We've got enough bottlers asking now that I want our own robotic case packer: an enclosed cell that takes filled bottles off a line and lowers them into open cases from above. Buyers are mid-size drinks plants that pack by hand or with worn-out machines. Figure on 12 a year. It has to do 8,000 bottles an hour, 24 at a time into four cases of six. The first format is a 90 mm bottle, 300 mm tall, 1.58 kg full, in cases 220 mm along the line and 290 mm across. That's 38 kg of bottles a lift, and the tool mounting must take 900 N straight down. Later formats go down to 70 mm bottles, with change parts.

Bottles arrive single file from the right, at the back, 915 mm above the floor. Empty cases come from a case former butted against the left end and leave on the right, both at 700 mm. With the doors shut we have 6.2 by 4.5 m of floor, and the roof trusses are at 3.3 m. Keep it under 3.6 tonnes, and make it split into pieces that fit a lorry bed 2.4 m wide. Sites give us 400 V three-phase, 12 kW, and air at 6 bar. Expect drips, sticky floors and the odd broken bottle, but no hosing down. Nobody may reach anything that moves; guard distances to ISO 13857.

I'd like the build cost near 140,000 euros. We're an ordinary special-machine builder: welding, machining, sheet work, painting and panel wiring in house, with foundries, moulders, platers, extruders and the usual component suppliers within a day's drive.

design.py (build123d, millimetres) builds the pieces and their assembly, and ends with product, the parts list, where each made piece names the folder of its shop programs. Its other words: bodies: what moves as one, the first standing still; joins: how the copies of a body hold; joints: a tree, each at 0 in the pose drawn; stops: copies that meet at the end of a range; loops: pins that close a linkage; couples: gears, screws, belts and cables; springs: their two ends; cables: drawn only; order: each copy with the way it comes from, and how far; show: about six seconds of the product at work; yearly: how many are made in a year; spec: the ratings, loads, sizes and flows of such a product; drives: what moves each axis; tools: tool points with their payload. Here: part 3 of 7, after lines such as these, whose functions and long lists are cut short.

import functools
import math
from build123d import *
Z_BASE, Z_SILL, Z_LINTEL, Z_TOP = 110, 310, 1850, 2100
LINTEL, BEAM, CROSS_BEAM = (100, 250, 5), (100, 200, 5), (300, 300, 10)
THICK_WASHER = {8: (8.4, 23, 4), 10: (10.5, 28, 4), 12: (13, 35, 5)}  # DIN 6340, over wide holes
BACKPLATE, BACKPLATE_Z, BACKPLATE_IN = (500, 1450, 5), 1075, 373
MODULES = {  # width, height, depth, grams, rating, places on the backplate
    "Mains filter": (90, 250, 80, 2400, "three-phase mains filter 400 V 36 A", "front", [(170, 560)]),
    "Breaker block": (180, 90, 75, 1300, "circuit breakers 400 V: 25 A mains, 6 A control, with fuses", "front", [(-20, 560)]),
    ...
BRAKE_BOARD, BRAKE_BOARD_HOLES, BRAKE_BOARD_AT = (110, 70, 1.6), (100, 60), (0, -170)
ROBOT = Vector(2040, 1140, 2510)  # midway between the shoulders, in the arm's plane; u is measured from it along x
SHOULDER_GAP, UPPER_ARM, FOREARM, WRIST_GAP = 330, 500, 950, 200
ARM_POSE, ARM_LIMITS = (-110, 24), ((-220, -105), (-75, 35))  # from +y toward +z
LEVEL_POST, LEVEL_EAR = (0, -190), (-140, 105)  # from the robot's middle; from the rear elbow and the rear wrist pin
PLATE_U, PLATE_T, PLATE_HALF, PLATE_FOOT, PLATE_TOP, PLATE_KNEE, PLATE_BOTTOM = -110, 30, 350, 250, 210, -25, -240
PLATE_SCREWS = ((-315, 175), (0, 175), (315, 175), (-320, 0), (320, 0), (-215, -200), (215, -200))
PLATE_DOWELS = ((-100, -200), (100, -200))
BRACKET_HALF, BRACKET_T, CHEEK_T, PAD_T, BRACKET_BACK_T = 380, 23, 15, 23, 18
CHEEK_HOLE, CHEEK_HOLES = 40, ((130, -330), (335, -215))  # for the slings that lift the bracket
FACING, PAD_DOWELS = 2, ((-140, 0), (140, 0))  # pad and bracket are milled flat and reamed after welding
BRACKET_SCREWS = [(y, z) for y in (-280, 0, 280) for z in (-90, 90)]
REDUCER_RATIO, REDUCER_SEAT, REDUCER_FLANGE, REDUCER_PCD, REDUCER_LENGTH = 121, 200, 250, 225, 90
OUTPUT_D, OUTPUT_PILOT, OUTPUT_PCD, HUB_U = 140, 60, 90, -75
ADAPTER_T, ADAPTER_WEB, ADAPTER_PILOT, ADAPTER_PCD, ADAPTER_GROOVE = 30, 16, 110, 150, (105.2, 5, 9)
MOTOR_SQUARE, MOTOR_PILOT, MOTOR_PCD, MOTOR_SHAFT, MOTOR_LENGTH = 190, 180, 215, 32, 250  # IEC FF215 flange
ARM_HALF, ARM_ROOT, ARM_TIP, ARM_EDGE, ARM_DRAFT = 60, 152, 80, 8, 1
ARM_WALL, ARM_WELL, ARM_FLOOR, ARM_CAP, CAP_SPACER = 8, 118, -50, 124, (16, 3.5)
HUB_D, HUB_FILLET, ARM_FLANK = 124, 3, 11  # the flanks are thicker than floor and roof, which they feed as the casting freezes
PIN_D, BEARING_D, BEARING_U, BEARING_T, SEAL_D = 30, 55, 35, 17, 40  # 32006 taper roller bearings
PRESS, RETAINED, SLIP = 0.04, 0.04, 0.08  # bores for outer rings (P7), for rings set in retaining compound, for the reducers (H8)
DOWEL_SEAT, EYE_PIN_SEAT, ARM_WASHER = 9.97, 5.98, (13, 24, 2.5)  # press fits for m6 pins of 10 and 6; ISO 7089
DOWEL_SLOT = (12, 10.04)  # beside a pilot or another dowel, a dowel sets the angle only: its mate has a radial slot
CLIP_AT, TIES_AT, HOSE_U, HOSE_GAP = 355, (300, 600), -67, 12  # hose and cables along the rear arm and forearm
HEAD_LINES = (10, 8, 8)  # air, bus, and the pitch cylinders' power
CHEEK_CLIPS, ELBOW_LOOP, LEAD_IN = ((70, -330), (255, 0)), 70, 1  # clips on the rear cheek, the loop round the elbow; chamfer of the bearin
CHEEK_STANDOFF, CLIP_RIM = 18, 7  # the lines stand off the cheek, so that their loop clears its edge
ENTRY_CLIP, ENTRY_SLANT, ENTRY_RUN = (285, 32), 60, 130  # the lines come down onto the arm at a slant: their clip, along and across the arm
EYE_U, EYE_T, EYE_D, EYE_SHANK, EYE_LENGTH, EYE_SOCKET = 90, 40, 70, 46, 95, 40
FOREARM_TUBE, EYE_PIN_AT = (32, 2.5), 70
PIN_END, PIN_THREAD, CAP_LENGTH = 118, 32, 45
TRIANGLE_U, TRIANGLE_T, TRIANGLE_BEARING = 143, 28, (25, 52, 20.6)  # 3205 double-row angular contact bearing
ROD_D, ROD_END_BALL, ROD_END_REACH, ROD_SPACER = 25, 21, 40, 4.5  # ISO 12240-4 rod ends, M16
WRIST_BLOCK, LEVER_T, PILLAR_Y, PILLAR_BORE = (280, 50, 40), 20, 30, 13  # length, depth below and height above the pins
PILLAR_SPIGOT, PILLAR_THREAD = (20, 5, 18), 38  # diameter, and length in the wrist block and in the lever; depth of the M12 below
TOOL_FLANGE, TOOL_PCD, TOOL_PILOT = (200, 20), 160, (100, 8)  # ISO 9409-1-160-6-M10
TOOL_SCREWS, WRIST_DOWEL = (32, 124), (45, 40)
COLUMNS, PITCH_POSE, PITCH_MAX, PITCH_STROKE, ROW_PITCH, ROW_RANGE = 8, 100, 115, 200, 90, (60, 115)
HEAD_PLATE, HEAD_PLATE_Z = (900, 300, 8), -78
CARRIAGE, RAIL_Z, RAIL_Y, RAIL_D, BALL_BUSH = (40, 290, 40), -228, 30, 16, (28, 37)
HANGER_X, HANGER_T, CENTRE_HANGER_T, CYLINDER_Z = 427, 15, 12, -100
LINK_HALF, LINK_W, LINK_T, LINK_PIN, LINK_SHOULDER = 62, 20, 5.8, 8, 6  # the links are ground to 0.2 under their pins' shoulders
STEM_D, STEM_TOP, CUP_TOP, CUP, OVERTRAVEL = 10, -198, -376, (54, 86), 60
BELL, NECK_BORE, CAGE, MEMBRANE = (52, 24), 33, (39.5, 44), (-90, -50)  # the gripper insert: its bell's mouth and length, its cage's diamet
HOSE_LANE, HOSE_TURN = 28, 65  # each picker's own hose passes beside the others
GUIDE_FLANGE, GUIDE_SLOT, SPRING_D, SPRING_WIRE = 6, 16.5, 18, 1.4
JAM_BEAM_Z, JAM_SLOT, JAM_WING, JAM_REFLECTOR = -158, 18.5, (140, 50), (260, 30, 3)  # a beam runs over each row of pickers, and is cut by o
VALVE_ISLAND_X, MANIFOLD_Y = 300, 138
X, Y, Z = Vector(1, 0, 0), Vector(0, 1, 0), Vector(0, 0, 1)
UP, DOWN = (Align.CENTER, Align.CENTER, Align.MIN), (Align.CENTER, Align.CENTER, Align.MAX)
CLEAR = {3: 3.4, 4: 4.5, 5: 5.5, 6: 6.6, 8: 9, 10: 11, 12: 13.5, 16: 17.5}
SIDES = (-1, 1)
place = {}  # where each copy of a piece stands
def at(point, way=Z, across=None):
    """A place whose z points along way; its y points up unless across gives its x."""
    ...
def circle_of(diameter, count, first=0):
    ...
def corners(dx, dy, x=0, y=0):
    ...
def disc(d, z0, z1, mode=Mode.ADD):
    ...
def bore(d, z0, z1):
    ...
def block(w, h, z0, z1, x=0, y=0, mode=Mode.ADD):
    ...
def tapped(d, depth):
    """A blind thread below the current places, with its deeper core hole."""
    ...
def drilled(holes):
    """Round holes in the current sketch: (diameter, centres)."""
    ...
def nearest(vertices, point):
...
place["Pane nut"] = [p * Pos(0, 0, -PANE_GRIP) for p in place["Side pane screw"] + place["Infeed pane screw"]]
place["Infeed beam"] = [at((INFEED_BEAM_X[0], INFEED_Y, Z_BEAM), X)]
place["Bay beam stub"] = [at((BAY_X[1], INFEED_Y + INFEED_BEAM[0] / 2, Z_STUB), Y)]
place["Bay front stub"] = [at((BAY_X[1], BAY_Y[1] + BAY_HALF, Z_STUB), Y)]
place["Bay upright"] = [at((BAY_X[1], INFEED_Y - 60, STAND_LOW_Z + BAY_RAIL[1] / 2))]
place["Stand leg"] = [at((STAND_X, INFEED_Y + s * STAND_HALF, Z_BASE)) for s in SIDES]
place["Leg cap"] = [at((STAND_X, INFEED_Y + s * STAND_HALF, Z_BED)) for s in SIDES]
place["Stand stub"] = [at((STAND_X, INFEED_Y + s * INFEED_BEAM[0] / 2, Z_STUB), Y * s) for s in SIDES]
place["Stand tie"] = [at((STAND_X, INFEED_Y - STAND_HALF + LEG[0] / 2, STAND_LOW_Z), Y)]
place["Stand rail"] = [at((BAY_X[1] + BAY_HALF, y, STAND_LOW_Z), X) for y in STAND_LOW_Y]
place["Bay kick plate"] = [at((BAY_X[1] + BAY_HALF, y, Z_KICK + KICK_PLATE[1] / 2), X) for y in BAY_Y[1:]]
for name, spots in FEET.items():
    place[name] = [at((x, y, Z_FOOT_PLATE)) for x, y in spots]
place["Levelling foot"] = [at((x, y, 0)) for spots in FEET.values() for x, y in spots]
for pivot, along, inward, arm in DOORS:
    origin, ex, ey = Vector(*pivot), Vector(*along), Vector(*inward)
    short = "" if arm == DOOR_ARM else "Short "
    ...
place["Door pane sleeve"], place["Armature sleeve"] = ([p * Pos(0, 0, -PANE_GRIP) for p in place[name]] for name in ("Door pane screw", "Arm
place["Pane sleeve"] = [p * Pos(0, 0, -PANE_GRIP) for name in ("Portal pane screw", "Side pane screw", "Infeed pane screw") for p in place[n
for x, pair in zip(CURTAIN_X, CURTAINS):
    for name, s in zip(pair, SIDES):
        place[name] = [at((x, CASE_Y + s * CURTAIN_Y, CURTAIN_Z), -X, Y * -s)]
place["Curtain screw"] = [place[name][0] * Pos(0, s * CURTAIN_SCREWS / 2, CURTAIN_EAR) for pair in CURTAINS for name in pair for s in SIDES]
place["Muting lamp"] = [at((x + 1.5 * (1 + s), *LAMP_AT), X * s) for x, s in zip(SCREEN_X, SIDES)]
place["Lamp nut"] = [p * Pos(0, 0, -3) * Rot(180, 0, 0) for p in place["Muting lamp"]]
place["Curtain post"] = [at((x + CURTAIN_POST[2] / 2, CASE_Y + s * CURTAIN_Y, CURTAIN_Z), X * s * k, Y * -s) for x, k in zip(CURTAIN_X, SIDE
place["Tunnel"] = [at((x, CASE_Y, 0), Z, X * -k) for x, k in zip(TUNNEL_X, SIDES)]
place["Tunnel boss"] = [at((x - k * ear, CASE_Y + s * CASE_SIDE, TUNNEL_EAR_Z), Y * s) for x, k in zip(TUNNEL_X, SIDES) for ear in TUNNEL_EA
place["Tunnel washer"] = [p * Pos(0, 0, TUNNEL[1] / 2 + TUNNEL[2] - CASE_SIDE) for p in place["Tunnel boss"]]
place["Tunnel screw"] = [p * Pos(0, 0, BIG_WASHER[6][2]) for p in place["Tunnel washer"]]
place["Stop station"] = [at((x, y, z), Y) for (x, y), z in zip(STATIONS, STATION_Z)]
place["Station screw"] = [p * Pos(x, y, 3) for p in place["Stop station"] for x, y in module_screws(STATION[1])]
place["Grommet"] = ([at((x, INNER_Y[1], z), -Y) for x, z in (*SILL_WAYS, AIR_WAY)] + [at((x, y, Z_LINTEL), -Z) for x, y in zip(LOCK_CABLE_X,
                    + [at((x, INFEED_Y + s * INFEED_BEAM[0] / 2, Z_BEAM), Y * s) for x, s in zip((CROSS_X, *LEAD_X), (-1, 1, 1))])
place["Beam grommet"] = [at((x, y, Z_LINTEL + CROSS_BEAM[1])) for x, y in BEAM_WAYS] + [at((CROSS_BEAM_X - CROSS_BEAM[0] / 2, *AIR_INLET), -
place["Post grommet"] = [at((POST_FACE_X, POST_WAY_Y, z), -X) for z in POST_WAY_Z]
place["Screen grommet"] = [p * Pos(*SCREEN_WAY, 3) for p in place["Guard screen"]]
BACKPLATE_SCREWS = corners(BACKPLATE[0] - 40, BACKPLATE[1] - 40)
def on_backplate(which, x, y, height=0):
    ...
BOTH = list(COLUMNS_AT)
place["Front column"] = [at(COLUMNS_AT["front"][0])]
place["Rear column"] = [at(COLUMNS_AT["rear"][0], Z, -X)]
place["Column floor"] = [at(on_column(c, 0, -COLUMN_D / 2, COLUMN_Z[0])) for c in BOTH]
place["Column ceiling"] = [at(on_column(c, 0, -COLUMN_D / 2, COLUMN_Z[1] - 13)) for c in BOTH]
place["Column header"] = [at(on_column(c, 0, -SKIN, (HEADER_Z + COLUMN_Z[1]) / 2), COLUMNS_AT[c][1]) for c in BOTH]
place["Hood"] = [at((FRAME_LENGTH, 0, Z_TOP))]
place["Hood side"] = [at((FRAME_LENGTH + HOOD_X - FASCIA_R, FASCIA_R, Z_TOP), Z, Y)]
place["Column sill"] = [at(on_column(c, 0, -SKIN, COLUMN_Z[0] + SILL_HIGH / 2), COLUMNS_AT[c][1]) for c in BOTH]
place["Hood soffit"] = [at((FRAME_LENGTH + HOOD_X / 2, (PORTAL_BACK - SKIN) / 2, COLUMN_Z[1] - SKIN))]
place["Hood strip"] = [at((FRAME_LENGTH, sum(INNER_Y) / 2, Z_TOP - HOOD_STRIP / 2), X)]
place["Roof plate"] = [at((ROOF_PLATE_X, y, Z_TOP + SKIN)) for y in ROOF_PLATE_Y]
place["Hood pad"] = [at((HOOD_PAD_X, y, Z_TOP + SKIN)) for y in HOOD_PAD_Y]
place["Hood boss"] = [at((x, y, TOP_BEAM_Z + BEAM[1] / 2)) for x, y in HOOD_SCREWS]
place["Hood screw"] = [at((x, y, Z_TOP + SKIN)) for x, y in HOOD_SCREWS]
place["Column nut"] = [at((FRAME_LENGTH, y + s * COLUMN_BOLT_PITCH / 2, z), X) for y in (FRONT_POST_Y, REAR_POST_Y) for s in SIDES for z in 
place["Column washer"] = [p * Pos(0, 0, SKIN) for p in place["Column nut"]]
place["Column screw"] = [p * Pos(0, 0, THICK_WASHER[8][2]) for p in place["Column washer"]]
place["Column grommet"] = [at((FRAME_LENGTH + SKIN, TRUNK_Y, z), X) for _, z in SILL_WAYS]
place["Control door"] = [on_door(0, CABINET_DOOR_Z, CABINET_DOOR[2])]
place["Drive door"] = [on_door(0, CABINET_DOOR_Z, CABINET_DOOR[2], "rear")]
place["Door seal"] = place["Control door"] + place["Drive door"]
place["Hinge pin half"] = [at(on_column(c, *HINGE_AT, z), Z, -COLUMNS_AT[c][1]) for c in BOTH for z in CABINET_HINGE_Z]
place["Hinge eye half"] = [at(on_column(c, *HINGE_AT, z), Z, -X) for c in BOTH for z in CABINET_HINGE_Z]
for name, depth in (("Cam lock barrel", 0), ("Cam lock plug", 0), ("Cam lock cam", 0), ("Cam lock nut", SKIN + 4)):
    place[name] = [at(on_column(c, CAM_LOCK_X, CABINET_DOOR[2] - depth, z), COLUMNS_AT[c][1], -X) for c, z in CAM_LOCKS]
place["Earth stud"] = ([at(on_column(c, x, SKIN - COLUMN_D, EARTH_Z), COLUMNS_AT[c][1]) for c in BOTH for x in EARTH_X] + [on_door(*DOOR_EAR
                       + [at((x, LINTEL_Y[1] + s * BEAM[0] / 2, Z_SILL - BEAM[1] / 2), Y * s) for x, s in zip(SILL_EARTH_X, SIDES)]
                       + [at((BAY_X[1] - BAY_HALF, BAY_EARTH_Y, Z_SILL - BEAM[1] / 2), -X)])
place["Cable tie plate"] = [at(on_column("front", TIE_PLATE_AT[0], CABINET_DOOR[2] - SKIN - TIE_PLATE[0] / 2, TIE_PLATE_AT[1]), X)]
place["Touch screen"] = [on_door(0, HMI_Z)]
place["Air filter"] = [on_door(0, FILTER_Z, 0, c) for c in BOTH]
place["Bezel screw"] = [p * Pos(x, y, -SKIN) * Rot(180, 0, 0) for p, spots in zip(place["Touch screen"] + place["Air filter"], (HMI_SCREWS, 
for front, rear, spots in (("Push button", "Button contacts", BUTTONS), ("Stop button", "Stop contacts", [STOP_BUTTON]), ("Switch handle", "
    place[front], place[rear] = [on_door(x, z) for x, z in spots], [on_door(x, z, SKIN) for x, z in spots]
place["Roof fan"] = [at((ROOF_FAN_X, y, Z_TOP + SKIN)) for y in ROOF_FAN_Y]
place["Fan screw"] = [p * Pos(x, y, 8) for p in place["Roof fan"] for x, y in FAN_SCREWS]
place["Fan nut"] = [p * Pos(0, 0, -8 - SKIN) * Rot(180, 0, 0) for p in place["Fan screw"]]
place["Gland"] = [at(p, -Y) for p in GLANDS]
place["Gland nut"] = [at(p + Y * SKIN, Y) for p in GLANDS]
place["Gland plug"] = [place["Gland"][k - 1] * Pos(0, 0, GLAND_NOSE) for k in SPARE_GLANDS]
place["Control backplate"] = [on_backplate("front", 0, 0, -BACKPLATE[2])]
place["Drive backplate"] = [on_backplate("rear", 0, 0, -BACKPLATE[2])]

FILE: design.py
place["Backplate pillar"] = [on_backplate(c, x, y, -BACKPLATE[2]) * Rot(180, 0, 0) for c in BOTH for x, y in BACKPLATE_SCREWS]
place["Backplate screw"] = [on_backplate(c, x, y) for c in BOTH for x, y in BACKPLATE_SCREWS]
for name, (w, h, *_, side, spots) in MODULES.items():
    place[name] = [on_backplate(side, x, y) for x, y in spots]
    place.setdefault({"front": "Control", "rear": "Drive", "post": "Air"}[side] + " module screw", []).extend(p * Pos(x, y, 3) for p in place[name] for x, y in module_screws(h))
place["Board standoff"] = [on_backplate("front", x, y) for x, y in corners(*BRAKE_BOARD_HOLES, *BRAKE_BOARD_AT)]
place["Brake board"] = [on_backplate("front", *BRAKE_BOARD_AT, 10)]
place["Board screw"] = [p * Pos(0, 0, 10 + BRAKE_BOARD[2]) for p in place["Board standoff"]]


# ================================================================ Robot
def in_plane(y, z):
    return Vector(0, y, z)


def bearing_of(angle):
    return in_plane(math.cos(math.radians(angle)), math.sin(math.radians(angle)))


def wrist_for(angles):
    """The middle of the wrist for the two shoulder angles."""
    front, rear = (s + bearing_of(a) * UPPER_ARM - Y * side * WRIST_GAP / 2 for s, a, side in zip(SHOULDERS, angles, SIDES))
    span = rear - front
    return (front + rear) / 2 + span.cross(X).normalized() * math.sqrt(FOREARM ** 2 - span.length ** 2 / 4)


def moves_to(y, z):
    """The shoulders' moves from the drawn pose that bring the wrist to y, z."""
    moves = {}
    for name, shoulder, drawn, side in zip(("front shoulder", "rear shoulder"), SHOULDERS, ARM_POSE, SIDES):
        reach = Vector(ROBOT.X, y + side * WRIST_GAP / 2, z) - shoulder
        spread = math.acos((UPPER_ARM ** 2 + reach.length ** 2 - FOREARM ** 2) / (2 * UPPER_ARM * reach.length))
        moves[name] = round(math.degrees(math.atan2(reach.Z, reach.Y) + side * spread) - drawn, 1)
    return moves


SHOULDERS = [ROBOT + Y * s * SHOULDER_GAP / 2 for s in SIDES]
ARM_WAYS = [bearing_of(a) for a in ARM_POSE]
ELBOWS = [s + way * UPPER_ARM for s, way in zip(SHOULDERS, ARM_WAYS)]
WRIST = wrist_for(ARM_POSE)
WRIST_PINS = [WRIST + Y * s * WRIST_GAP / 2 for s in SIDES]
PIVOTS = ELBOWS + WRIST_PINS
FOREARM_WAYS = [(w - e).normalized() for e, w in zip(ELBOWS, WRIST_PINS)]
SHOULDER_SPOTS = [(s * SHOULDER_GAP / 2, 0) for s in SIDES]
TRIANGLE_CORNERS = [(LEVEL_POST[0] - SHOULDER_GAP / 2, LEVEL_POST[1]), LEVEL_EAR]
LEVER_TIP = (WRIST_GAP / 2 + LEVEL_EAR[0], LEVEL_EAR[1])
TRIANGLE_FACE = TRIANGLE_U + TRIANGLE_T
TRIANGLE_SHOULDER = TRIANGLE_T - 1 - TRIANGLE_BEARING[2]
EYE_OUT = EYE_U + EYE_T / 2
BRACKET_X = (PAD_X + PAD_T + BRACKET_BACK_T, ROBOT.X + PLATE_U - BRACKET_T)  # between the bracket's back and front
MOTOR_Z = -REDUCER_LENGTH - ADAPTER_T  # from the back of the robot plate
OUTPUT_FACE = HUB_U - PLATE_U
REDUCER_SCREWS, ADAPTER_SCREWS = circle_of(REDUCER_PCD, 8, 22.5), circle_of(ADAPTER_PCD, 6)
MOTOR_SCREWS, OUTPUT_SCREWS, OUTPUT_DOWEL = circle_of(MOTOR_PCD, 4, 45), circle_of(OUTPUT_PCD, 6, 30), (OUTPUT_PCD / 2, 0)
MOTOR_KEY, MOTOR_KEY_Z = (10, 8, 45), 32
HEAD_SCREWS, HEAD_DOWEL = circle_of(TOOL_PCD, 6), (0, -TOOL_PCD / 2)


def make_bracket_back():
    with BuildPart() as back:
        with BuildSketch():
            RectangleRounded(2 * BRACKET_HALF, CROSS_BEAM[1], 10)
            drilled([(CLEAR[16], BRACKET_SCREWS), (10, PAD_DOWELS[:1])])
        extrude(amount=BRACKET_BACK_T)
        dowel_slot(PAD_DOWELS[1], 0, BRACKET_BACK_T, PAD_DOWELS[0])
    return back.part


def make_bracket_cheek():
    """Its x runs from the bracket's back, its y up from the shoulders' height."""
    long, low = BRACKET_X[1] - BRACKET_X[0], Z_LINTEL - ROBOT.Z
    with BuildPart() as cheek:
        with BuildSketch() as outline:
            Polygon((0, low + 10), (long, PLATE_BOTTOM + 10), (long, PLATE_TOP - 10), (long - 40, PLATE_TOP - 10), (0, low + CROSS_BEAM[1] - 10), align=None)
            window = Polygon((170, -190), (330, -130), (330, 70), align=None, mode=Mode.SUBTRACT)
            fillet([nearest(outline.vertices(), tuple(v)) for v in window.vertices()], 15)
            drilled([(CHEEK_HOLE, CHEEK_HOLES)])
        extrude(amount=CHEEK_T / 2, both=True)
    return cheek.part


def make_bracket_front():
    with BuildPart() as front:
        with BuildSketch() as outline:
            Polygon((-BRACKET_HALF, PLATE_BOTTOM), (BRACKET_HALF, PLATE_BOTTOM), (BRACKET_HALF, PLATE_TOP), (-BRACKET_HALF, PLATE_TOP), align=None)
            fillet(outline.vertices(), 10)
            drilled([(REDUCER_FLANGE + 10, SHOULDER_SPOTS), (CLEAR[12], PLATE_SCREWS), (10, PLATE_DOWELS[:1]), (CLEAR[16], [LEVEL_POST])])
        extrude(amount=BRACKET_T)
        dowel_slot(PLATE_DOWELS[1], 0, BRACKET_T, PLATE_DOWELS[0])
    return front.part


def make_robot_plate():
    """Its back lies on z = 0; every screw goes in from there."""
    with BuildPart() as base:
        with BuildSketch() as outline:
            Polygon((-PLATE_FOOT, PLATE_BOTTOM), (PLATE_FOOT, PLATE_BOTTOM), (PLATE_HALF, PLATE_KNEE), (PLATE_HALF, PLATE_TOP), (-PLATE_HALF, PLATE_TOP), (-PLATE_HALF, PLATE_KNEE), align=None)
            fillet(outline.vertices(), 30)
            drilled([(OUTPUT_D + 6, SHOULDER_SPOTS), (30, [LEVEL_POST])])
        extrude(amount=PLATE_T)
        with Locations(*SHOULDER_SPOTS):
            bore(REDUCER_SEAT + SLIP, 0, 8)
        with Locations(*[at((x + i, y + j, 0), -Z) for x, y in SHOULDER_SPOTS for i, j in REDUCER_SCREWS]):
            tapped(10, 20)
        with Locations(*[at((x, y, 0), -Z) for x, y in PLATE_SCREWS]):
            tapped(12, 20)
        with Locations(*PLATE_DOWELS):
            bore(DOWEL_SEAT, 0, 18)
    return base.part

def make_reducer_case():
    """Its flange seats on z = 0."""
    back = -REDUCER_LENGTH
    with BuildPart() as case:
        revolve(half_section([(ADAPTER_PILOT, back), (REDUCER_SEAT, back), (REDUCER_SEAT, -22), (REDUCER_FLANGE, -22), (REDUCER_FLANGE, 0), (REDUCER_SEAT - 0.04, 0),
                         (REDUCER_SEAT - 0.04, 7.5), (170, 7.5), (170, back + 20), (ADAPTER_PILOT, back + 20)], 1), axis=Axis.Z)
        with Locations(*REDUCER_SCREWS):
            bore(CLEAR[10], 0, -22)
        with Locations(*ADAPTER_SCREWS):
            bore(8, back, back + 17)
    return case.part


def make_reducer_output():
    """The carrier, with the two cycloid discs drawn as plain flanges."""
    discs = [(d, z) for z0 in (-49, -35) for d, z in ((OUTPUT_D, z0), (166, z0), (166, z0 + 12), (OUTPUT_D, z0 + 12))]
    top = OUTPUT_FACE + 6
    with BuildPart() as output:
        revolve(half_section([(46, -68), (OUTPUT_D, -68), *discs, (OUTPUT_D, OUTPUT_FACE), (OUTPUT_PILOT - 0.04, OUTPUT_FACE), (OUTPUT_PILOT - 0.04, top), (0, top), (0, 2),
                              (46, 2), (46, -22.9), (60.2, -22.9), (60.2, -49.1), (46, -49.1)], 0), axis=Axis.Z)
        with Locations(*OUTPUT_SCREWS):
            bore(12, OUTPUT_FACE, OUTPUT_FACE - 25)
        with Locations(OUTPUT_DOWEL):
            bore(DOWEL_SEAT, OUTPUT_FACE, OUTPUT_FACE - 12)
        bore(8, top, top - 25)
    return output.part


def make_reducer_input():
    with BuildPart() as shaft:
        revolve(half_section([(MOTOR_SHAFT, MOTOR_Z + 8), (45, MOTOR_Z + 8), (45, -49), (60, -49), (60, -23), (45, -23), (45, 0), (0, 0), (0, MOTOR_Z + 62), (MOTOR_SHAFT, MOTOR_Z + 62)]), axis=Axis.Z)
        keyway(MOTOR_KEY[0], 19.3, MOTOR_Z, MOTOR_Z + 60)
    return shaft.part


def make_lip_seal(inside, outside, width):
    """DIN 3760 A; the lip is drawn into its shaft, and the closed side lies at z = width."""
    return turned([(inside - 0.4, 1.5), (inside + 3, 1.5), (inside + 3, width - 2), (outside - 3, width - 2), (outside - 3, 0), (outside, 0), (outside, width), (inside + 1.5, width)], 0)


def make_motor_adapter():
    """Its z = 0 bears on the reducer; the spigot has a groove for a 104 x 3 O-ring."""
    pilot, (root, z0, z1) = ADAPTER_PILOT - 0.04, ADAPTER_GROOVE
    with BuildPart() as adapter:
        revolve(half_section([(60, 5 - ADAPTER_T), (MOTOR_PILOT, 5 - ADAPTER_T), (MOTOR_PILOT, -ADAPTER_T), (REDUCER_FLANGE, -ADAPTER_T), (REDUCER_FLANGE, 0), (pilot, 0), (pilot, 14), (60, 14)], 1), axis=Axis.Z)
        revolve(half_section([(root, z0), (ADAPTER_PILOT, z0), (ADAPTER_PILOT, z1), (root, z1)], 0), axis=Axis.Z, mode=Mode.SUBTRACT)
        with Locations(*ADAPTER_SCREWS):
            bore(CLEAR[8], 0, -ADAPTER_T)
            bore(15, -ADAPTER_WEB, -ADAPTER_T)
        with Locations(*MOTOR_SCREWS):
            bore(12, 0, -ADAPTER_T)
    return adapter.part


def make_o_ring(inside, cord):
    with BuildPart() as seal:
        Torus((inside + cord) / 2, cord / 2)
    return seal.part


MOTOR_PLUGS = (-195, -232)  # power with brake, and encoder


def make_arm_motor_housing():
    """Its flange seats on z = 0."""
    with BuildPart() as housing:
        with BuildSketch():
            Rectangle(MOTOR_SQUARE, MOTOR_SQUARE)
            Circle(REDUCER_FLANGE / 2, mode=Mode.INTERSECT)
            drilled([(CLEAR[12], MOTOR_SCREWS)])
        extrude(amount=-16)
        with BuildSketch(Plane.XY.offset(-16)):
            RegularPolygon(MOTOR_PILOT / 2, 8, major_radius=False, rotation=22.5)
        extrude(amount=-198)
        disc(MOTOR_PILOT - 0.04, 0, 4)
        disc(130, -214, -MOTOR_LENGTH)
        for z in MOTOR_PLUGS:
            with Locations(at((0, -55, z), -Y)):
                disc(26, 0, 62)
        revolve(half_section([(0, -245), (70, -245), (70, -215), (120, -215), (120, -182), (72, -182), (72, -165), (164, -165), (164, -22), (72, -22), (72, -5), (36, -5), (36, 4), (0, 4)], 0), axis=Axis.Z, mode=Mode.SUBTRACT)
    return housing.part


def make_arm_motor_stator():
    return turned([(108, -160), (152, -160), (152, -145), (164, -145), (164, -42), (152, -42), (152, -27), (108, -27), (108, -42), (100, -42), (100, -145), (108, -145)], 0)


def make_arm_motor_rotor():
    with BuildPart() as rotor:
        revolve(half_section([(0, -238), (12, -238), (12, -214), (35, -214), (35, -191), (100, -191), (100, -185), (35, -185), (35, -165), (44, -165), (44, -145), (98, -145), (98, -42),
                         (44, -42), (44, -22), (35, -22), (35, 4), (MOTOR_SHAFT, 4), (MOTOR_SHAFT, 58), (0, 58)], 0), axis=Axis.Z)
        keyseat(MOTOR_KEY[0], MOTOR_KEY[2], 11, MOTOR_KEY_Z)
    return rotor.part


def make_arm_motor_brake():
    return turned([(38, -215), (120, -215), (120, -185), (104, -185), (104, -191.2), (38, -191.2)], 0)


def make_arm_motor_encoder():
    return turned([(0, -245), (58, -245), (58, -220), (12.4, -220), (12.4, -239), (0, -239)], 0)


def arm_outline(inset=0):
    with BuildSketch() as outline:
        root, tip = ARM_ROOT / 2, ARM_TIP / 2
        lean = math.asin((root - tip) / UPPER_ARM)
        flank = lambda x: (root - x * math.sin(lean)) / math.cos(lean)
        touch = (UPPER_ARM + tip * math.sin(lean), tip * math.cos(lean))
        with BuildLine():
            Polyline(touch, (-root, flank(-root)), (-root, -flank(-root)), (touch[0], -touch[1]))
            ThreePointArc((touch[0], -touch[1]), (UPPER_ARM + tip, 0), touch)
        make_face()
        fillet(outline.vertices().group_by(Axis.X)[0], 55)
        if inset:
            offset(amount=-inset)
    return outline.sketch


def arm_body():
    """The outside of an upper arm; it parts at z = 0."""
    with BuildPart() as body:
        for way in (Z, -Z):
            extrude(arm_outline(), amount=ARM_HALF, dir=way, taper=ARM_DRAFT)
        fillet(body.edges().group_by(Axis.Z)[0] + body.edges().group_by(Axis.Z)[-1], ARM_EDGE)
        with Locations((0, 0, HUB_U)):
            Cone(HUB_D / 2, HUB_D / 2 + 1, -HUB_U - ARM_HALF + 1, align=UP)
        fillet(body.edges().filter_by(GeomType.CIRCLE).filter_by(lambda edge: edge.is_closed).sort_by(Axis.Z)[-1], HUB_FILLET)
    return body.part


def arm_room():
    """The cored hollow, from the well over the hub to the elbow's bore."""
    with BuildPart() as room:
        extrude(arm_outline(ARM_FLANK), amount=ARM_HALF - ARM_WALL, both=True)
        block(UPPER_ARM - 90, ARM_ROOT, -ARM_HALF, ARM_HALF, x=UPPER_ARM / 2, mode=Mode.INTERSECT)
        fillet(room.edges(), 6)
        block(50, 30, -22, 22, x=UPPER_ARM - 30)
        disc(ARM_WELL, ARM_FLOOR + 2, ARM_HALF)
        fillet(room.edges().filter_by(GeomType.CIRCLE).filter_by(lambda edge: edge.radius == ARM_WELL / 2).group_by(Axis.Z)[0], 3)
    return room.part


def bearing_seat():
    """A pivot's bore through the current places, with a lead-in at each end."""
    d = BEARING_D - PRESS
    bore(d, -ARM_HALF, ARM_HALF)
    with Locations(*[at((0, 0, s * ARM_HALF), Z * s) for s in SIDES]):
        Cone(d / 2, d / 2 + LEAD_IN, LEAD_IN, align=DOWN, mode=Mode.SUBTRACT)


def dowel_slot(spot, z0, z1, pilot=(0, 0)):
    """Points at the pilot, or at the dowel that serves as one."""
    with BuildSketch(Plane.XY.offset(z0)) as slot:
        with Locations(spot):
            SlotOverall(*DOWEL_SLOT, rotation=math.degrees(math.atan2(spot[1] - pilot[1], spot[0] - pilot[0])))
    extrude(slot.sketch, amount=z1 - z0, mode=Mode.SUBTRACT)


def make_upper_arm():
    """Its x runs from the shoulder to the elbow, and its z is u."""
    with BuildPart() as arm:
        add(arm_body())
        add(arm_room(), mode=Mode.SUBTRACT)
        bore(OUTPUT_PILOT, HUB_U, 0)
        bore(ARM_CAP, ARM_HALF - 5, ARM_HALF)
        with Locations(*OUTPUT_SCREWS):
            bore(CLEAR[12], HUB_U, ARM_FLOOR)
            bore(ARM_WASHER[1] + 1, ARM_FLOOR, ARM_FLOOR + 5)
        dowel_slot(OUTPUT_DOWEL, HUB_U, ARM_FLOOR + 5)
        with Locations((UPPER_ARM, 0)):
            bearing_seat()
        with Locations(at((UPPER_ARM, 0, 0), X)):
            bore(8, 0, ARM_TIP)
    return arm.part


def make_arm_cap():
    """Lies flush in the arm; its outside face is z = 0."""
    return turned([(CLEAR[8], -14), (ARM_WELL - 4, -14), (ARM_WELL - 4, -5), (ARM_CAP - 0.2, -5), (ARM_CAP - 0.2, 0), (14, 0), (14, -8.5), (CLEAR[8], -8.5)])


def make_cap_spacer():
    """Stands round the cap's screw, on the reducer's spigot."""
    return ring(CAP_SPACER[0] - 2 * CAP_SPACER[1], CAP_SPACER[0], ARM_HALF - 14 - HUB_U - 6, 0)


def make_pivot_sleeve():
    """Slides into its bore, where a set screw holds it; both cups are pressed home against it."""
    return ring(48, BEARING_D - SLIP, 2 * BEARING_U, 1)


def make_pivot_spacer():
    """Its belly centres it in the sleeve until the pin is in. It is matched to sleeve and bearings on the bench, and drawn at its nominal length"""
    inside, end, belly, length = PIN_D + 0.2, 37, 47.5, 2 * BEARING_U
    return turned([(inside, 0), (end, 0), (end, 15), (belly, 22), (belly, length - 22), (end, length - 15), (end, length), (inside, length)])


def make_seal_ring():
    return ring(PIN_D + 0.2, SEAL_D, EYE_U - EYE_T / 2 - BEARING_U - BEARING_T, 1)


def make_taper_cup():
    return turned([(44.1, 0), (BEARING_D, 0), (BEARING_D, 13), (51.6, 13)], 0)


def make_taper_cone():
    """Inner ring, with its rollers drawn as one cone."""
    return turned([(PIN_D, 0), (37, 0), (37, 1.5), (44.9, 1.5), (51.5, 13), (43, 14.5), (43, BEARING_T), (PIN_D, BEARING_T)], 0)


def tapped_shaft(profile, ends):
    with BuildPart() as shaft:
        revolve(half_section(profile, 1), axis=Axis.Z)
        with Locations(at((0, 0, ends[0]), -Z), at((0, 0, ends[1]))):
            tapped(12, PIN_THREAD)
    return shaft.part


def make_pivot_pin():
    d = PIN_D - 0.02
    return tapped_shaft([(0, -PIN_END), (d, -PIN_END), (d, PIN_END), (0, PIN_END)], (-PIN_END, PIN_END))


def make_triangle_pin():
    d, seat, end = PIN_D - 0.02, TRIANGLE_BEARING[0] - 0.01, TRIANGLE_FACE - 2
    return tapped_shaft([(0, -PIN_END), (d, -PIN_END), (d, EYE_OUT - 1), (seat, EYE_OUT - 1), (seat, end), (0, end)], (-PIN_END, end))


def make_pivot_cap():
    """Its z = 0 bears on the eye."""
    pocket, d = PIN_END - EYE_OUT + 1, EYE_D - 2
    return turned([(CLEAR[12], pocket), (PIN_D + 0.2, pocket), (PIN_D + 0.2, 0), (d, 0), (d, CAP_LENGTH - 6), (d - 12, CAP_LENGTH), (20, CAP_LENGTH), (20, 24), (CLEAR[12], 24)])


def make_triangle_spacer():
    length, step = TRIANGLE_U + TRIANGLE_SHOULDER - EYE_OUT, TRIANGLE_U - 3 - EYE_OUT
    return turned([(TRIANGLE_BEARING[0] + 0.2, 0), (52, 0), (52, step), (31.5, step), (31.5, length), (TRIANGLE_BEARING[0] + 0.2, length)])


def make_triangle_cap():
    return turned([(CLEAR[12], 0), (31.5, 0), (31.5, 3), (EYE_D - 6, 3), (EYE_D - 6, 17), (EYE_D - 16, 22), (20, 22), (20, 10), (CLEAR[12], 10)])


def make_forearm_eye():
    """Its x runs along the tube."""
    with BuildPart() as eye:
        with BuildSketch() as outline:
            Circle(EYE_D / 2)
            Rectangle(EYE_LENGTH, EYE_SHANK, align=(Align.MIN, Align.CENTER))
            fillet(outline.vertices().filter_by(lambda v: 10 < v.X < EYE_D / 2), 20)
            drilled([(PIN_D, [(0, 0)]), (EYE_PIN_SEAT, [(EYE_PIN_AT, 0)])])
        extrude(amount=EYE_T / 2, both=True)
        with Locations(at((0, 0, 0), X)):
            bore(FOREARM_TUBE[0] + 0.2, EYE_SOCKET, EYE_LENGTH)
    return eye.part


def make_forearm_tube():
    (d, wall), length = FOREARM_TUBE, FOREARM - 2 * EYE_SOCKET
    with BuildPart() as rod:
        disc(d, 0, length)
        bore(d - 2 * wall, 0, length)
        with Locations(*[at((0, 0, z), X) for z in (EYE_PIN_AT - EYE_SOCKET, length - EYE_PIN_AT + EYE_SOCKET)]):
            bore(6, -d, d)
    return rod.part


def round_hull(circles):
    """The outline round circles (centre, radius) that are listed anticlockwise."""
    touches = []
    for (a, ra), (b, rb) in zip(circles, circles[1:] + circles[:1]):
        a, b = Vector(*a), Vector(*b)
        out = (b - a).normalized().rotate(Axis.Z, -math.degrees(math.acos((ra - rb) / (b - a).length)))
        touches.append((a + out * ra, b + out * rb))
    with BuildSketch() as outline:
        with BuildLine():
            for (start, end), (after, _) in zip(touches, touches[1:] + touches[:1]):
                Line(start, end)
                TangentArc(end, after, tangent=end - start)
        make_face()
    return outline.sketch


def make_elbow_triangle():
    low, high = TRIANGLE_CORNERS
    with BuildPart() as triangle:
        extrude(round_hull([((0, 0), 38), (high, 22), (low, 22)]), amount=TRIANGLE_T)
        extrude(round_hull([((-60, 0), 14), ((-118, 48), 12), ((-134, -106), 12)]), amount=TRIANGLE_T, mode=Mode.SUBTRACT)
        bore(TRIANGLE_BEARING[1] - 6, 0, TRIANGLE_SHOULDER)
        bore(TRIANGLE_BEARING[1] + RETAINED, TRIANGLE_SHOULDER, TRIANGLE_T)
        with Locations(*TRIANGLE_CORNERS):
            bore(16, 0, TRIANGLE_T)
    return triangle.part


def make_level_post():
    """Its z = 0 bears on the robot plate."""
    length = TRIANGLE_FACE - PLATE_U - PLATE_T
    with BuildPart() as post:
        revolve(half_section([(0, 2 - PLATE_T), (29.97, 2 - PLATE_T), (29.97, 0), (60, 0), (60, length - 40), (36, length), (0, length)], 1), axis=Axis.Z)
        with Locations(at((0, 0, 2 - PLATE_T), -Z), at((0, 0, length))):
            tapped(16, PIN_THREAD)
    return post.part


def level_rod(centres):
    length = centres - 2 * ROD_END_REACH
    with BuildPart() as rod:
        disc(ROD_D, 0, length)
        with Locations(at((0, 0, 0), -Z), at((0, 0, length))):
            tapped(16, PIN_THREAD)
    return rod.part


def make_upper_level_rod():
    return level_rod(UPPER_ARM)


def make_lower_level_rod():
    return level_rod(FOREARM)


def make_rod_end():
    """The ball's bore runs along z, the stud along x."""
    with BuildPart() as end:
        Cylinder(21, 15)
        with Locations(at((0, 0, 0), X)):
            disc(16, 17, 66)
        Sphere(14.32, mode=Mode.SUBTRACT)
    return end.part


def make_rod_end_ball():
    with BuildPart() as ball:
        Sphere(14.29)
        Box(30, 30, ROD_END_BALL, mode=Mode.INTERSECT)
        bore(16, -ROD_END_BALL, ROD_END_BALL)
    return ball.part


def make_rod_spacer():
    return ring(16.2, 21, ROD_SPACER, 0.3)


def make_wrist_block():
    """Its x is the machine's y, its y is up, and its z is u."""
    length, below, above = WRIST_BLOCK
    with BuildPart() as wrist:
        with BuildSketch() as outline:
            with Locations((0, (above - below) / 2)):
                Rectangle(length, above + below)
            fillet(outline.vertices(), 30)
        extrude(amount=ARM_HALF, both=True)
        with Locations(*[(s * WRIST_GAP / 2, 0) for s in SIDES]):
            bearing_seat()
        with Locations(*[(s * PILLAR_Y, 0, ARM_HALF) for s in SIDES]):
            tapped(12, PILLAR_THREAD)
            bore(PILLAR_SPIGOT[0], 0, -PILLAR_SPIGOT[1] - 1)
        with Locations(at((WRIST_DOWEL[1], -below, WRIST_DOWEL[0]), -Y)):
            bore(DOWEL_SEAT, 0, -14)
        with Locations(*[at((y, -below, u), -Y) for u, y in corners(*TOOL_SCREWS)]):
            tapped(10, 22)
        with Locations(at((0, -below, 0), -Y)):
            bore(40, 0, -6)
        with Locations(*[at((s * WRIST_GAP / 2, 0, 0), Y) for s in SIDES]):
            bore(8, 0, above)
    return wrist.part


def make_wrist_lever():
    with BuildPart() as lever:
        with BuildSketch():
            add(round_hull([((-PILLAR_Y, 0), 24), ((PILLAR_Y, 0), 24), (LEVER_TIP, 22)]))
            drilled([(PILLAR_SPIGOT[0], [(s * PILLAR_Y, 0) for s in SIDES]), (16, [LEVER_TIP]), (32, [(-16, 48)])])
        extrude(amount=LEVER_T)
    return lever.part


def make_lever_pillar():
    """Its spigots sit in reamed holes of wrist block and lever, and take the shear."""
    (d, below, above), length = PILLAR_SPIGOT, TRIANGLE_U - ARM_HALF
    d -= 0.03
    return turned([(PILLAR_BORE, -below), (d, -below), (d, 0), (36, 0), (36, length), (d, length), (d, length + above), (PILLAR_BORE, length + above)])


def make_tool_flange():
    """Its z = 0 bears on the wrist block."""
    d, t = TOOL_FLANGE
    with BuildPart() as flange:
        revolve(half_section([(0, -t), (d, -t), (d, 0), (39.96, 0), (39.96, 5), (0, 5)], 1), axis=Axis.Z)
        with Locations(*corners(*TOOL_SCREWS)):
            bore(CLEAR[10], -t, 0)
            bore(18, -t, 10 - t)
        with Locations(*HEAD_SCREWS):
            bore(10, -t, 0)
        with Locations(HEAD_DOWEL):
            bore(DOWEL_SEAT, -t, 0)
        dowel_slot(WRIST_DOWEL, -t, 0)
        bore(TOOL_PILOT[0], -t, TOOL_PILOT[1] - t)
    return flange.part


def make_centring_ring():
    """Centres the head plate in the tool flange."""
    return ring(TOOL_PILOT[0] - 14, TOOL_PILOT[0] - 0.04, TOOL_PILOT[1] + HEAD_PLATE[2], 1)


def cable_holes(x):
    """For the hose and the two cables, in the current sketch."""
    drilled([(d, [(x, (k - 1) * HOSE_GAP)]) for k, d in enumerate(HEAD_LINES)])


def cable_clip(standoff):
    """Its base lies on x = 0."""
    with BuildPart() as clip:
        with BuildSketch() as outline:
            Rectangle(standoff + CLIP_RIM, 2 * HOSE_GAP + 16, align=(Align.MIN, Align.CENTER))
            fillet(outline.vertices().group_by(Axis.X)[-1], 5)
            cable_holes(standoff)
        extrude(amount=10, both=True)
    return clip.part


def make_arm_cable_clip():
    return cable_clip(-HOSE_U - ARM_HALF)


def make_cheek_cable_clip():
    return cable_clip(CHEEK_STANDOFF)


def make_forearm_cable_clip():
    reach = EYE_U + HOSE_U
    with BuildPart() as clip:
        with BuildSketch():
            add(round_hull([((0, 0), FOREARM_TUBE[0] / 2 + 2), ((reach, -HOSE_GAP), 6.5), ((reach, HOSE_GAP), 6.5)]))
            drilled([(FOREARM_TUBE[0], [(0, 0)])])
            cable_holes(reach)
        extrude(amount=6, both=True)
    return clip.part


def on_plate(y, z, u, way=X):
    return at(ROBOT + Vector(u, y, z), way)


place["Bracket back"] = [at((PAD_X + PAD_T, ROBOT.Y, CROSS_BEAM_Z), X)]
place["Bracket cheek"] = [at((BRACKET_X[0], ROBOT.Y + s * (BRACKET_HALF - 12 - CHEEK_T / 2), ROBOT.Z), -Y) for s in SIDES]
place["Bracket front"] = [on_plate(0, 0, PLATE_U - BRACKET_T)]
place["Bracket screw"] = [at((BRACKET_X[0], ROBOT.Y + y, CROSS_BEAM_Z + z), X) for y, z in BRACKET_SCREWS]
place["Robot plate"] = [on_plate(0, 0, PLATE_U)]
place["Plate screw"] = [on_plate(y, z, PLATE_U - BRACKET_T, -X) for y, z in PLATE_SCREWS]
place["Plate dowel"] = [on_plate(y, z, PLATE_U - BRACKET_T) for y, z in PLATE_DOWELS]
DRIVES = [at(s + X * PLATE_U, X) for s in SHOULDERS]
MOTORS = [p * Pos(0, 0, MOTOR_Z) for p in DRIVES]
ARMS = [at(s, X, way) for s, way in zip(SHOULDERS, ARM_WAYS)]
FLIP = Rot(180, 0, 0)
place["Reducer case"] = place["Reducer input"] = DRIVES
place["Reducer output"] = [p * Pos(0, 0, PLATE_U) for p in ARMS]
place["Reducer bearing"] = [p * Pos(0, 0, z) for p in DRIVES for z in (-68, -20)]
place["Reducer seal"] = [p * Pos(0, 0, -2.5) for p in DRIVES]
place["Reducer screw"] = [p * Pos(x, y, -22) * FLIP for p in DRIVES for x, y in REDUCER_SCREWS]
place["Motor adapter"] = [p * Pos(0, 0, -REDUCER_LENGTH) for p in DRIVES]

place["Adapter seal"] = [p * Pos(0, 0, 7) for p in place["Motor adapter"]]
place["Input seal"] = [p * Pos(0, 0, 13) * FLIP for p in place["Motor adapter"]]
place["Adapter screw"] = [p * Pos(x, y, -ADAPTER_WEB) * FLIP for p in place["Motor adapter"] for x, y in ADAPTER_SCREWS]
for part in ("housing", "stator", "rotor", "brake", "encoder"):
    place["Arm motor " + part] = MOTORS
place["Arm motor bearing"] = [p * Pos(0, 0, z) for p in MOTORS for z in (-182, -22)]
place["Motor key"] = [p * Pos(0, 11, MOTOR_KEY_Z) for p in MOTORS]
place["Motor screw"] = [p * Pos(x, y, -16) * FLIP for p in MOTORS for x, y in MOTOR_SCREWS]
place["Upper arm"] = ARMS
place["Arm washer"] = [p * Pos(x, y, ARM_FLOOR) for p in ARMS for x, y in OUTPUT_SCREWS]
place["Arm screw"] = [p * Pos(0, 0, ARM_WASHER[2]) for p in place["Arm washer"]]
place["Arm dowel"] = [p * Pos(*OUTPUT_DOWEL, HUB_U - 12) for p in ARMS]
place["Arm cap"] = [p * Pos(0, 0, ARM_HALF) for p in ARMS]
place["Cap spacer"] = [p * Pos(0, 0, HUB_U + 6) for p in ARMS]
place["Arm cap screw"] = [p * Pos(0, 0, ARM_HALF - 8.5) for p in ARMS]


def both_ends(u):
    return [at(p + X * s * u, X * s) for p in PIVOTS for s in SIDES]


place["Pivot sleeve"] = place["Pivot spacer"] = [at(p - X * BEARING_U, X) for p in PIVOTS]
place["Sleeve screw"] = [at(p + way * ((BEARING_D - SLIP) / 2 + 12), way) for p, way in zip(PIVOTS, ARM_WAYS + [Z, Z])]
place["Taper cup"] = place["Taper cone"] = both_ends(BEARING_U)
place["Pivot seal"] = both_ends(ARM_HALF - 7)
place["Seal ring"] = both_ends(BEARING_U + BEARING_T)
place["Pivot pin"] = [at(p, X) for p in (ELBOWS[0], *WRIST_PINS)]
place["Triangle pin"] = [at(ELBOWS[1], X)]
place["Pivot cap"] = [p for k, p in enumerate(both_ends(EYE_OUT)) if k != 3]
place["Triangle spacer"] = [at(ELBOWS[1] + X * EYE_OUT, X)]
place["Triangle cap"] = [at(ELBOWS[1] + X * (TRIANGLE_FACE - 1), X)]
place["Pivot screw"] = [p * Pos(0, 0, 24) for p in place["Pivot cap"]] + [p * Pos(0, 0, 10) for p in place["Triangle cap"]]
FOREARM_RODS = [(e + X * s * EYE_U, way) for e, way in zip(ELBOWS, FOREARM_WAYS) for s in SIDES]
place["Forearm tube"] = [at(p + way * EYE_SOCKET, way, X) for p, way in FOREARM_RODS]
place["Forearm eye"] = [at(p + way * FOREARM * end, X, way * (1 - 2 * end)) for p, way in FOREARM_RODS for end in (0, 1)]
place["Eye pin"] = [p * Pos(EYE_PIN_AT, 0, -EYE_T / 2) for p in place["Forearm eye"]]
place["Arm cable clip"] = [at(SHOULDERS[1] - X * ARM_HALF + ARM_WAYS[1] * along + X.cross(ARM_WAYS[1]) * across, bearing_of(ARM_POSE[1] - slant), -X)
                           for (along, across), slant in ((ENTRY_CLIP, ENTRY_SLANT), ((CLIP_AT, 0), 0))]
place["Cheek cable clip"] = [at((BRACKET_X[0] + x, ROBOT.Y + BRACKET_HALF - 12, ROBOT.Z + z), way, Y) for (x, z), way in zip(CHEEK_CLIPS, (X, Z))]
place["Forearm cable clip"] = [at(ELBOWS[1] - X * EYE_U + FOREARM_WAYS[1] * r, -FOREARM_WAYS[1], X) for r in TIES_AT]
place["Elbow triangle"] = [at(ELBOWS[1] + X * TRIANGLE_U, X)]
place["Triangle outer ring"] = place["Triangle inner ring"] = [at(ELBOWS[1] + X * (TRIANGLE_U + TRIANGLE_SHOULDER), X)]
place["Level post"] = [on_plate(*LEVEL_POST, PLATE_U + PLATE_T)]
place["Post screw"] = [on_plate(*LEVEL_POST, PLATE_U - BRACKET_T, -X)]
ROD_SEATS = [(ROBOT + Vector(TRIANGLE_FACE, *LEVEL_POST), X), (ELBOWS[1] + Vector(TRIANGLE_FACE, *TRIANGLE_CORNERS[0]), X),  # where each rod end's spacer bears
             (ELBOWS[1] + Vector(TRIANGLE_U, *LEVEL_EAR), -X), (WRIST + Vector(TRIANGLE_U, *LEVER_TIP), -X)]
BALLS = [p + way * (ROD_SPACER + ROD_END_BALL / 2) for p, way in ROD_SEATS]
STUD_WAYS = [ARM_WAYS[1], -ARM_WAYS[1], FOREARM_WAYS[1], -FOREARM_WAYS[1]]
place["Rod spacer"] = [at(p, way) for p, way in ROD_SEATS]
place["Rod screw"] = [at(p + way * (ROD_SPACER + ROD_END_BALL), way) for p, way in ROD_SEATS]
place["Rod end"] = place["Rod end ball"] = [at(p, X, way) for p, way in zip(BALLS, STUD_WAYS)]
place["Jam nut"] = [at(p + way * (ROD_END_REACH - 8), way, way.cross(X)) for p, way in zip(BALLS, STUD_WAYS)]
place["Upper level rod"] = [at(BALLS[0] + STUD_WAYS[0] * ROD_END_REACH, STUD_WAYS[0], X)]
place["Lower level rod"] = [at(BALLS[2] + STUD_WAYS[2] * ROD_END_REACH, STUD_WAYS[2], X)]
place["Wrist block"] = [at(WRIST, X)]
place["Wrist lever"] = [at(WRIST + X * TRIANGLE_U, X)]
place["Lever pillar"] = [at(WRIST + Vector(ARM_HALF, s * PILLAR_Y, 0), X) for s in SIDES]
place["Lever washer"] = [at(WRIST + Vector(TRIANGLE_U + LEVER_T, s * PILLAR_Y, 0), X) for s in SIDES]
place["Lever screw"] = [p * Pos(0, 0, THICK_WASHER[12][2]) for p in place["Lever washer"]]
place["Wrist dowel"] = [at(WRIST + Vector(*WRIST_DOWEL, -WRIST_BLOCK[1] - 12))]
place["Tool flange"] = [at(WRIST - Z * WRIST_BLOCK[1])]
place["Tool screw"] = [at(WRIST + Vector(x, y, 10 - WRIST_BLOCK[1] - TOOL_FLANGE[1]), -Z) for x, y in corners(*TOOL_SCREWS)]

# ================================================================ Head
HEAD_TOP = HEAD_PLATE_Z + HEAD_PLATE[2]
CARRIAGE_X = [(k - (COLUMNS - 1) / 2) * PITCH_POSE for k in range(COLUMNS)]
ROWS = (-ROW_PITCH, 0, ROW_PITCH)
PICKERS = [(x, y) for x in CARRIAGE_X for y in ROWS]
CARRIAGE_TOP, CARRIAGE_BOTTOM = RAIL_Z + CARRIAGE[2] / 2, RAIL_Z - CARRIAGE[2] / 2
CARRIAGE_OUT = (COLUMNS - 1) / 2 * PITCH_MAX  # an end carriage's middle, with its cylinder out
PITCH_RANGE = [CARRIAGE_OUT - PITCH_STROKE - CARRIAGE_X[-1], CARRIAGE_OUT - CARRIAGE_X[-1]]
ROD_SHOULDER, NOSE_T, BARREL_D, END_CAP_D = 28, 12, 26.5, 30  # electric cylinders with the nose of ISO 6432, size 25
PITCH_MOTOR = (34, 90)
NOSE_X = CARRIAGE_OUT - PITCH_STROKE - CARRIAGE[0] / 2 - ROD_SHOULDER
HANGER_SCREW_Y, CENTRE_SCREW_Y, NOSE_SCREW_Y = 80, 110, 18
LINK_RISE = math.sqrt(LINK_HALF ** 2 - (PITCH_POSE / 2) ** 2)
LINK_Y = [-CARRIAGE[1] / 2 - 0.15 - k * (LINK_T + 0.1) for k in (0, 1)]  # back of the inner and of the outer links
LINK_JOINTS = [Vector(x + PITCH_POSE / 2, LINK_Y[0] - LINK_T, RAIL_Z + (LINK_RISE if k % 2 else -LINK_RISE)) for k, x in enumerate(CARRIAGE_X[:-1])]
FORK_Y, FORK_SCREWS = LINK_Y[1] - LINK_T - 0.8, [(s * 9, -132) for s in SIDES]
MANIFOLD, MANIFOLD_SCREWS = (760, 20, 20), [(s * 300, MANIFOLD_Y) for s in SIDES]
ISLAND, ISLAND_Y, HOSE_HOLE = (130, 70, 55), 60, (195, 74)
ISLAND_SCREWS = [(VALVE_ISLAND_X + s * (ISLAND[0] / 2 + 9), ISLAND_Y) for s in SIDES]
HANGER_SCREWS = ([(s * (NOSE_X + NOSE_T / 2), s * RAIL_Y + k * NOSE_SCREW_Y) for s in SIDES for k in SIDES] + [(0, s * CENTRE_SCREW_Y) for s in SIDES]
                 + [(s * (HANGER_X + HANGER_T / 2), k * HANGER_SCREW_Y) for s in SIDES for k in SIDES] + MANIFOLD_SCREWS)
SPRING_LENGTH, STEM_LENGTH, STEM_THREAD = CARRIAGE_BOTTOM - GUIDE_FLANGE - CUP_TOP, STEM_TOP + 8 - CUP_TOP, 14
HOSE_RUN = 15  # the hose's middle above the underside of the stem's elbow
HOSE_SIDES = [1 if k % 4 < 2 else -1 for k in range(COLUMNS)]  # away from the hangers
PORT_X = [x + side * (2 - row) * HOSE_LANE / 2 for x, side in zip(CARRIAGE_X, HOSE_SIDES) for row in range(len(ROWS))]
MOUTH_Z = CUP_TOP - CUP[1] - BELL[1]


def make_head_plate():
    with BuildPart() as top:
        with BuildSketch():
            RectangleRounded(HEAD_PLATE[0], HEAD_PLATE[1], 20)
            with Locations((-VALVE_ISLAND_X, -ISLAND_Y), (-VALVE_ISLAND_X, ISLAND_Y), (VALVE_ISLAND_X, -ISLAND_Y)):
                RectangleRounded(200, 95, 20, mode=Mode.SUBTRACT)
            drilled([(CLEAR[10], HEAD_SCREWS), (10, [HEAD_DOWEL]), (19, corners(*TOOL_SCREWS)), (CLEAR[6], HANGER_SCREWS), (6, FORK_SCREWS + ISLAND_SCREWS), (25, [HOSE_HOLE]),
                     (TOOL_PILOT[0], [(0, 0)])])
        extrude(amount=HEAD_PLATE[2])
    return top.part


def hanger(t, screw_y, notch=0):
    """Its x is the head's y, and its y = 0 lies under the head plate."""
    deep, rail = CARRIAGE_BOTTOM - HEAD_PLATE_Z, RAIL_Z - HEAD_PLATE_Z
    half, beam, (wing, high) = screw_y + 14, JAM_BEAM_Z - HEAD_PLATE_Z, JAM_WING
    wings = [] if notch else [(wing, beam + s * high / 2) for s in SIDES]  # the end hangers carry the jam sensors and their reflector
    side = [(RAIL_Y + 22, deep), *wings, (half, -30), (half, 0)]
    with BuildPart() as piece:
        with BuildSketch():
            Polygon(*[(-x, y) for x, y in side[::-1]], *side, align=None)
            with Locations(*[(s * sum(ROW_RANGE) / 2, beam) for s in SIDES]):  # the outer beams are set with their rows
                SlotCenterToCenter(ROW_RANGE[1] - ROW_RANGE[0], JAM_SLOT, mode=Mode.SUBTRACT)
            if notch:  # the cylinders pass here
                RectangleRounded(2 * notch, 88, 10, mode=Mode.SUBTRACT)
            drilled([(RAIL_D, [(s * RAIL_Y, rail) for s in SIDES]), (JAM_SLOT, [(0, beam)])])
        extrude(amount=t / 2, both=True)
        with Locations(*[at((s * screw_y, 0, 0), Y) for s in SIDES]):
            tapped(6, 14)
        if not notch:
            with Locations(*[at((s * RAIL_Y, deep, 0), Y) for s in SIDES]):
                bore(6, 0, rail - deep)
    return piece.part


def make_end_hanger():
    return hanger(HANGER_T, HANGER_SCREW_Y)


def make_centre_hanger():
    return hanger(CENTRE_HANGER_T, CENTRE_SCREW_Y, RAIL_Y + 55)


def make_nose_bracket():
    axis = CYLINDER_Z - HEAD_PLATE_Z
    with BuildPart() as bracket:
        with BuildSketch() as outline:
            Rectangle(54, 16 - axis, align=(Align.CENTER, Align.MAX))
            fillet(outline.vertices().group_by(Axis.Y)[0], 12)
            drilled([(22, [(0, axis)])])
        extrude(amount=NOSE_T / 2, both=True)
        with Locations(*[at((s * NOSE_SCREW_Y, 0, 0), Y) for s in SIDES]):
            tapped(6, 14)
    return bracket.part


def make_pitch_cylinder():
    """The shoulder behind its nose lies on z = 0, its motor at the far end; the ball screw inside is left off"""
    back, (motor, long) = -PITCH_STROKE - 64, PITCH_MOTOR
    with BuildPart() as barrel:
        revolve(half_section([(0, back - long), (motor, back - long), (motor, back + 17), (BARREL_D, back + 17), (BARREL_D, -17), (END_CAP_D, -17), (END_CAP_D, 0),
                              (22, 0), (22, 22), (10.2, 22), (10.2, -17), (25, -17), (25, back + 17), (0, back + 17)], 0), axis=Axis.Z)
    return barrel.part


def make_pitch_rod():
    back = -PITCH_STROKE - 47
    return turned([(0, back), (24.8, back), (24.8, back + 30), (10, back + 30), (10, ROD_SHOULDER + 22), (0, ROD_SHOULDER + 22)], 0)


def make_head_rail():
    return bar(RAIL_D - 0.01, 2 * (HANGER_X + HANGER_T))


def carriage(tower):
    """Its x is the head's y, its y is up from the rails, and its z runs along them."""
    thick, long, high = CARRIAGE
    axis = CYLINDER_Z - RAIL_Z
    with BuildPart() as piece:
        with BuildSketch() as outline:
            Rectangle(long, high)
            if tower:  # takes the cylinder's rod
                with Locations((RAIL_Y, axis / 2)):
                    SlotCenterToCenter(axis, 18, rotation=90)
                fillet([nearest(outline.vertices(), (RAIL_Y + s * 9, high / 2)) for s in SIDES], 6.5)
                drilled([(10, [(RAIL_Y, axis)])])
            drilled([(BALL_BUSH[0] + RETAINED, [(s * RAIL_Y, 0) for s in SIDES])])
        extrude(amount=thick / 2, both=True)
        with BuildSketch(Plane.XZ):
            Circle(GUIDE_SLOT / 2)
            with Locations(*[(s * sum(ROW_RANGE) / 2, 0) for s in SIDES]):
                SlotCenterToCenter(ROW_RANGE[1] - ROW_RANGE[0], GUIDE_SLOT)
        extrude(amount=high, both=True, mode=Mode.SUBTRACT)
        with Locations(*[at((s * long / 2, 0, 0), X * s) for s in (SIDES if tower else SIDES[:1])]):
            tapped(6, 13)
    return piece.part


def make_carriage():
    return carriage(False)


def make_end_carriage():
    return carriage(True)


def link(end_hole):
    with BuildPart() as piece:
        with BuildSketch():
            SlotCenterToCenter(2 * LINK_HALF, LINK_W)
            drilled([(LINK_PIN, [(0, 0)]), (end_hole, [(s * LINK_HALF, 0) for s in SIDES])])
        extrude(amount=LINK_T)
    return piece.part


def make_inner_link():
    return link(6)


def make_outer_link():
    return link(LINK_PIN)
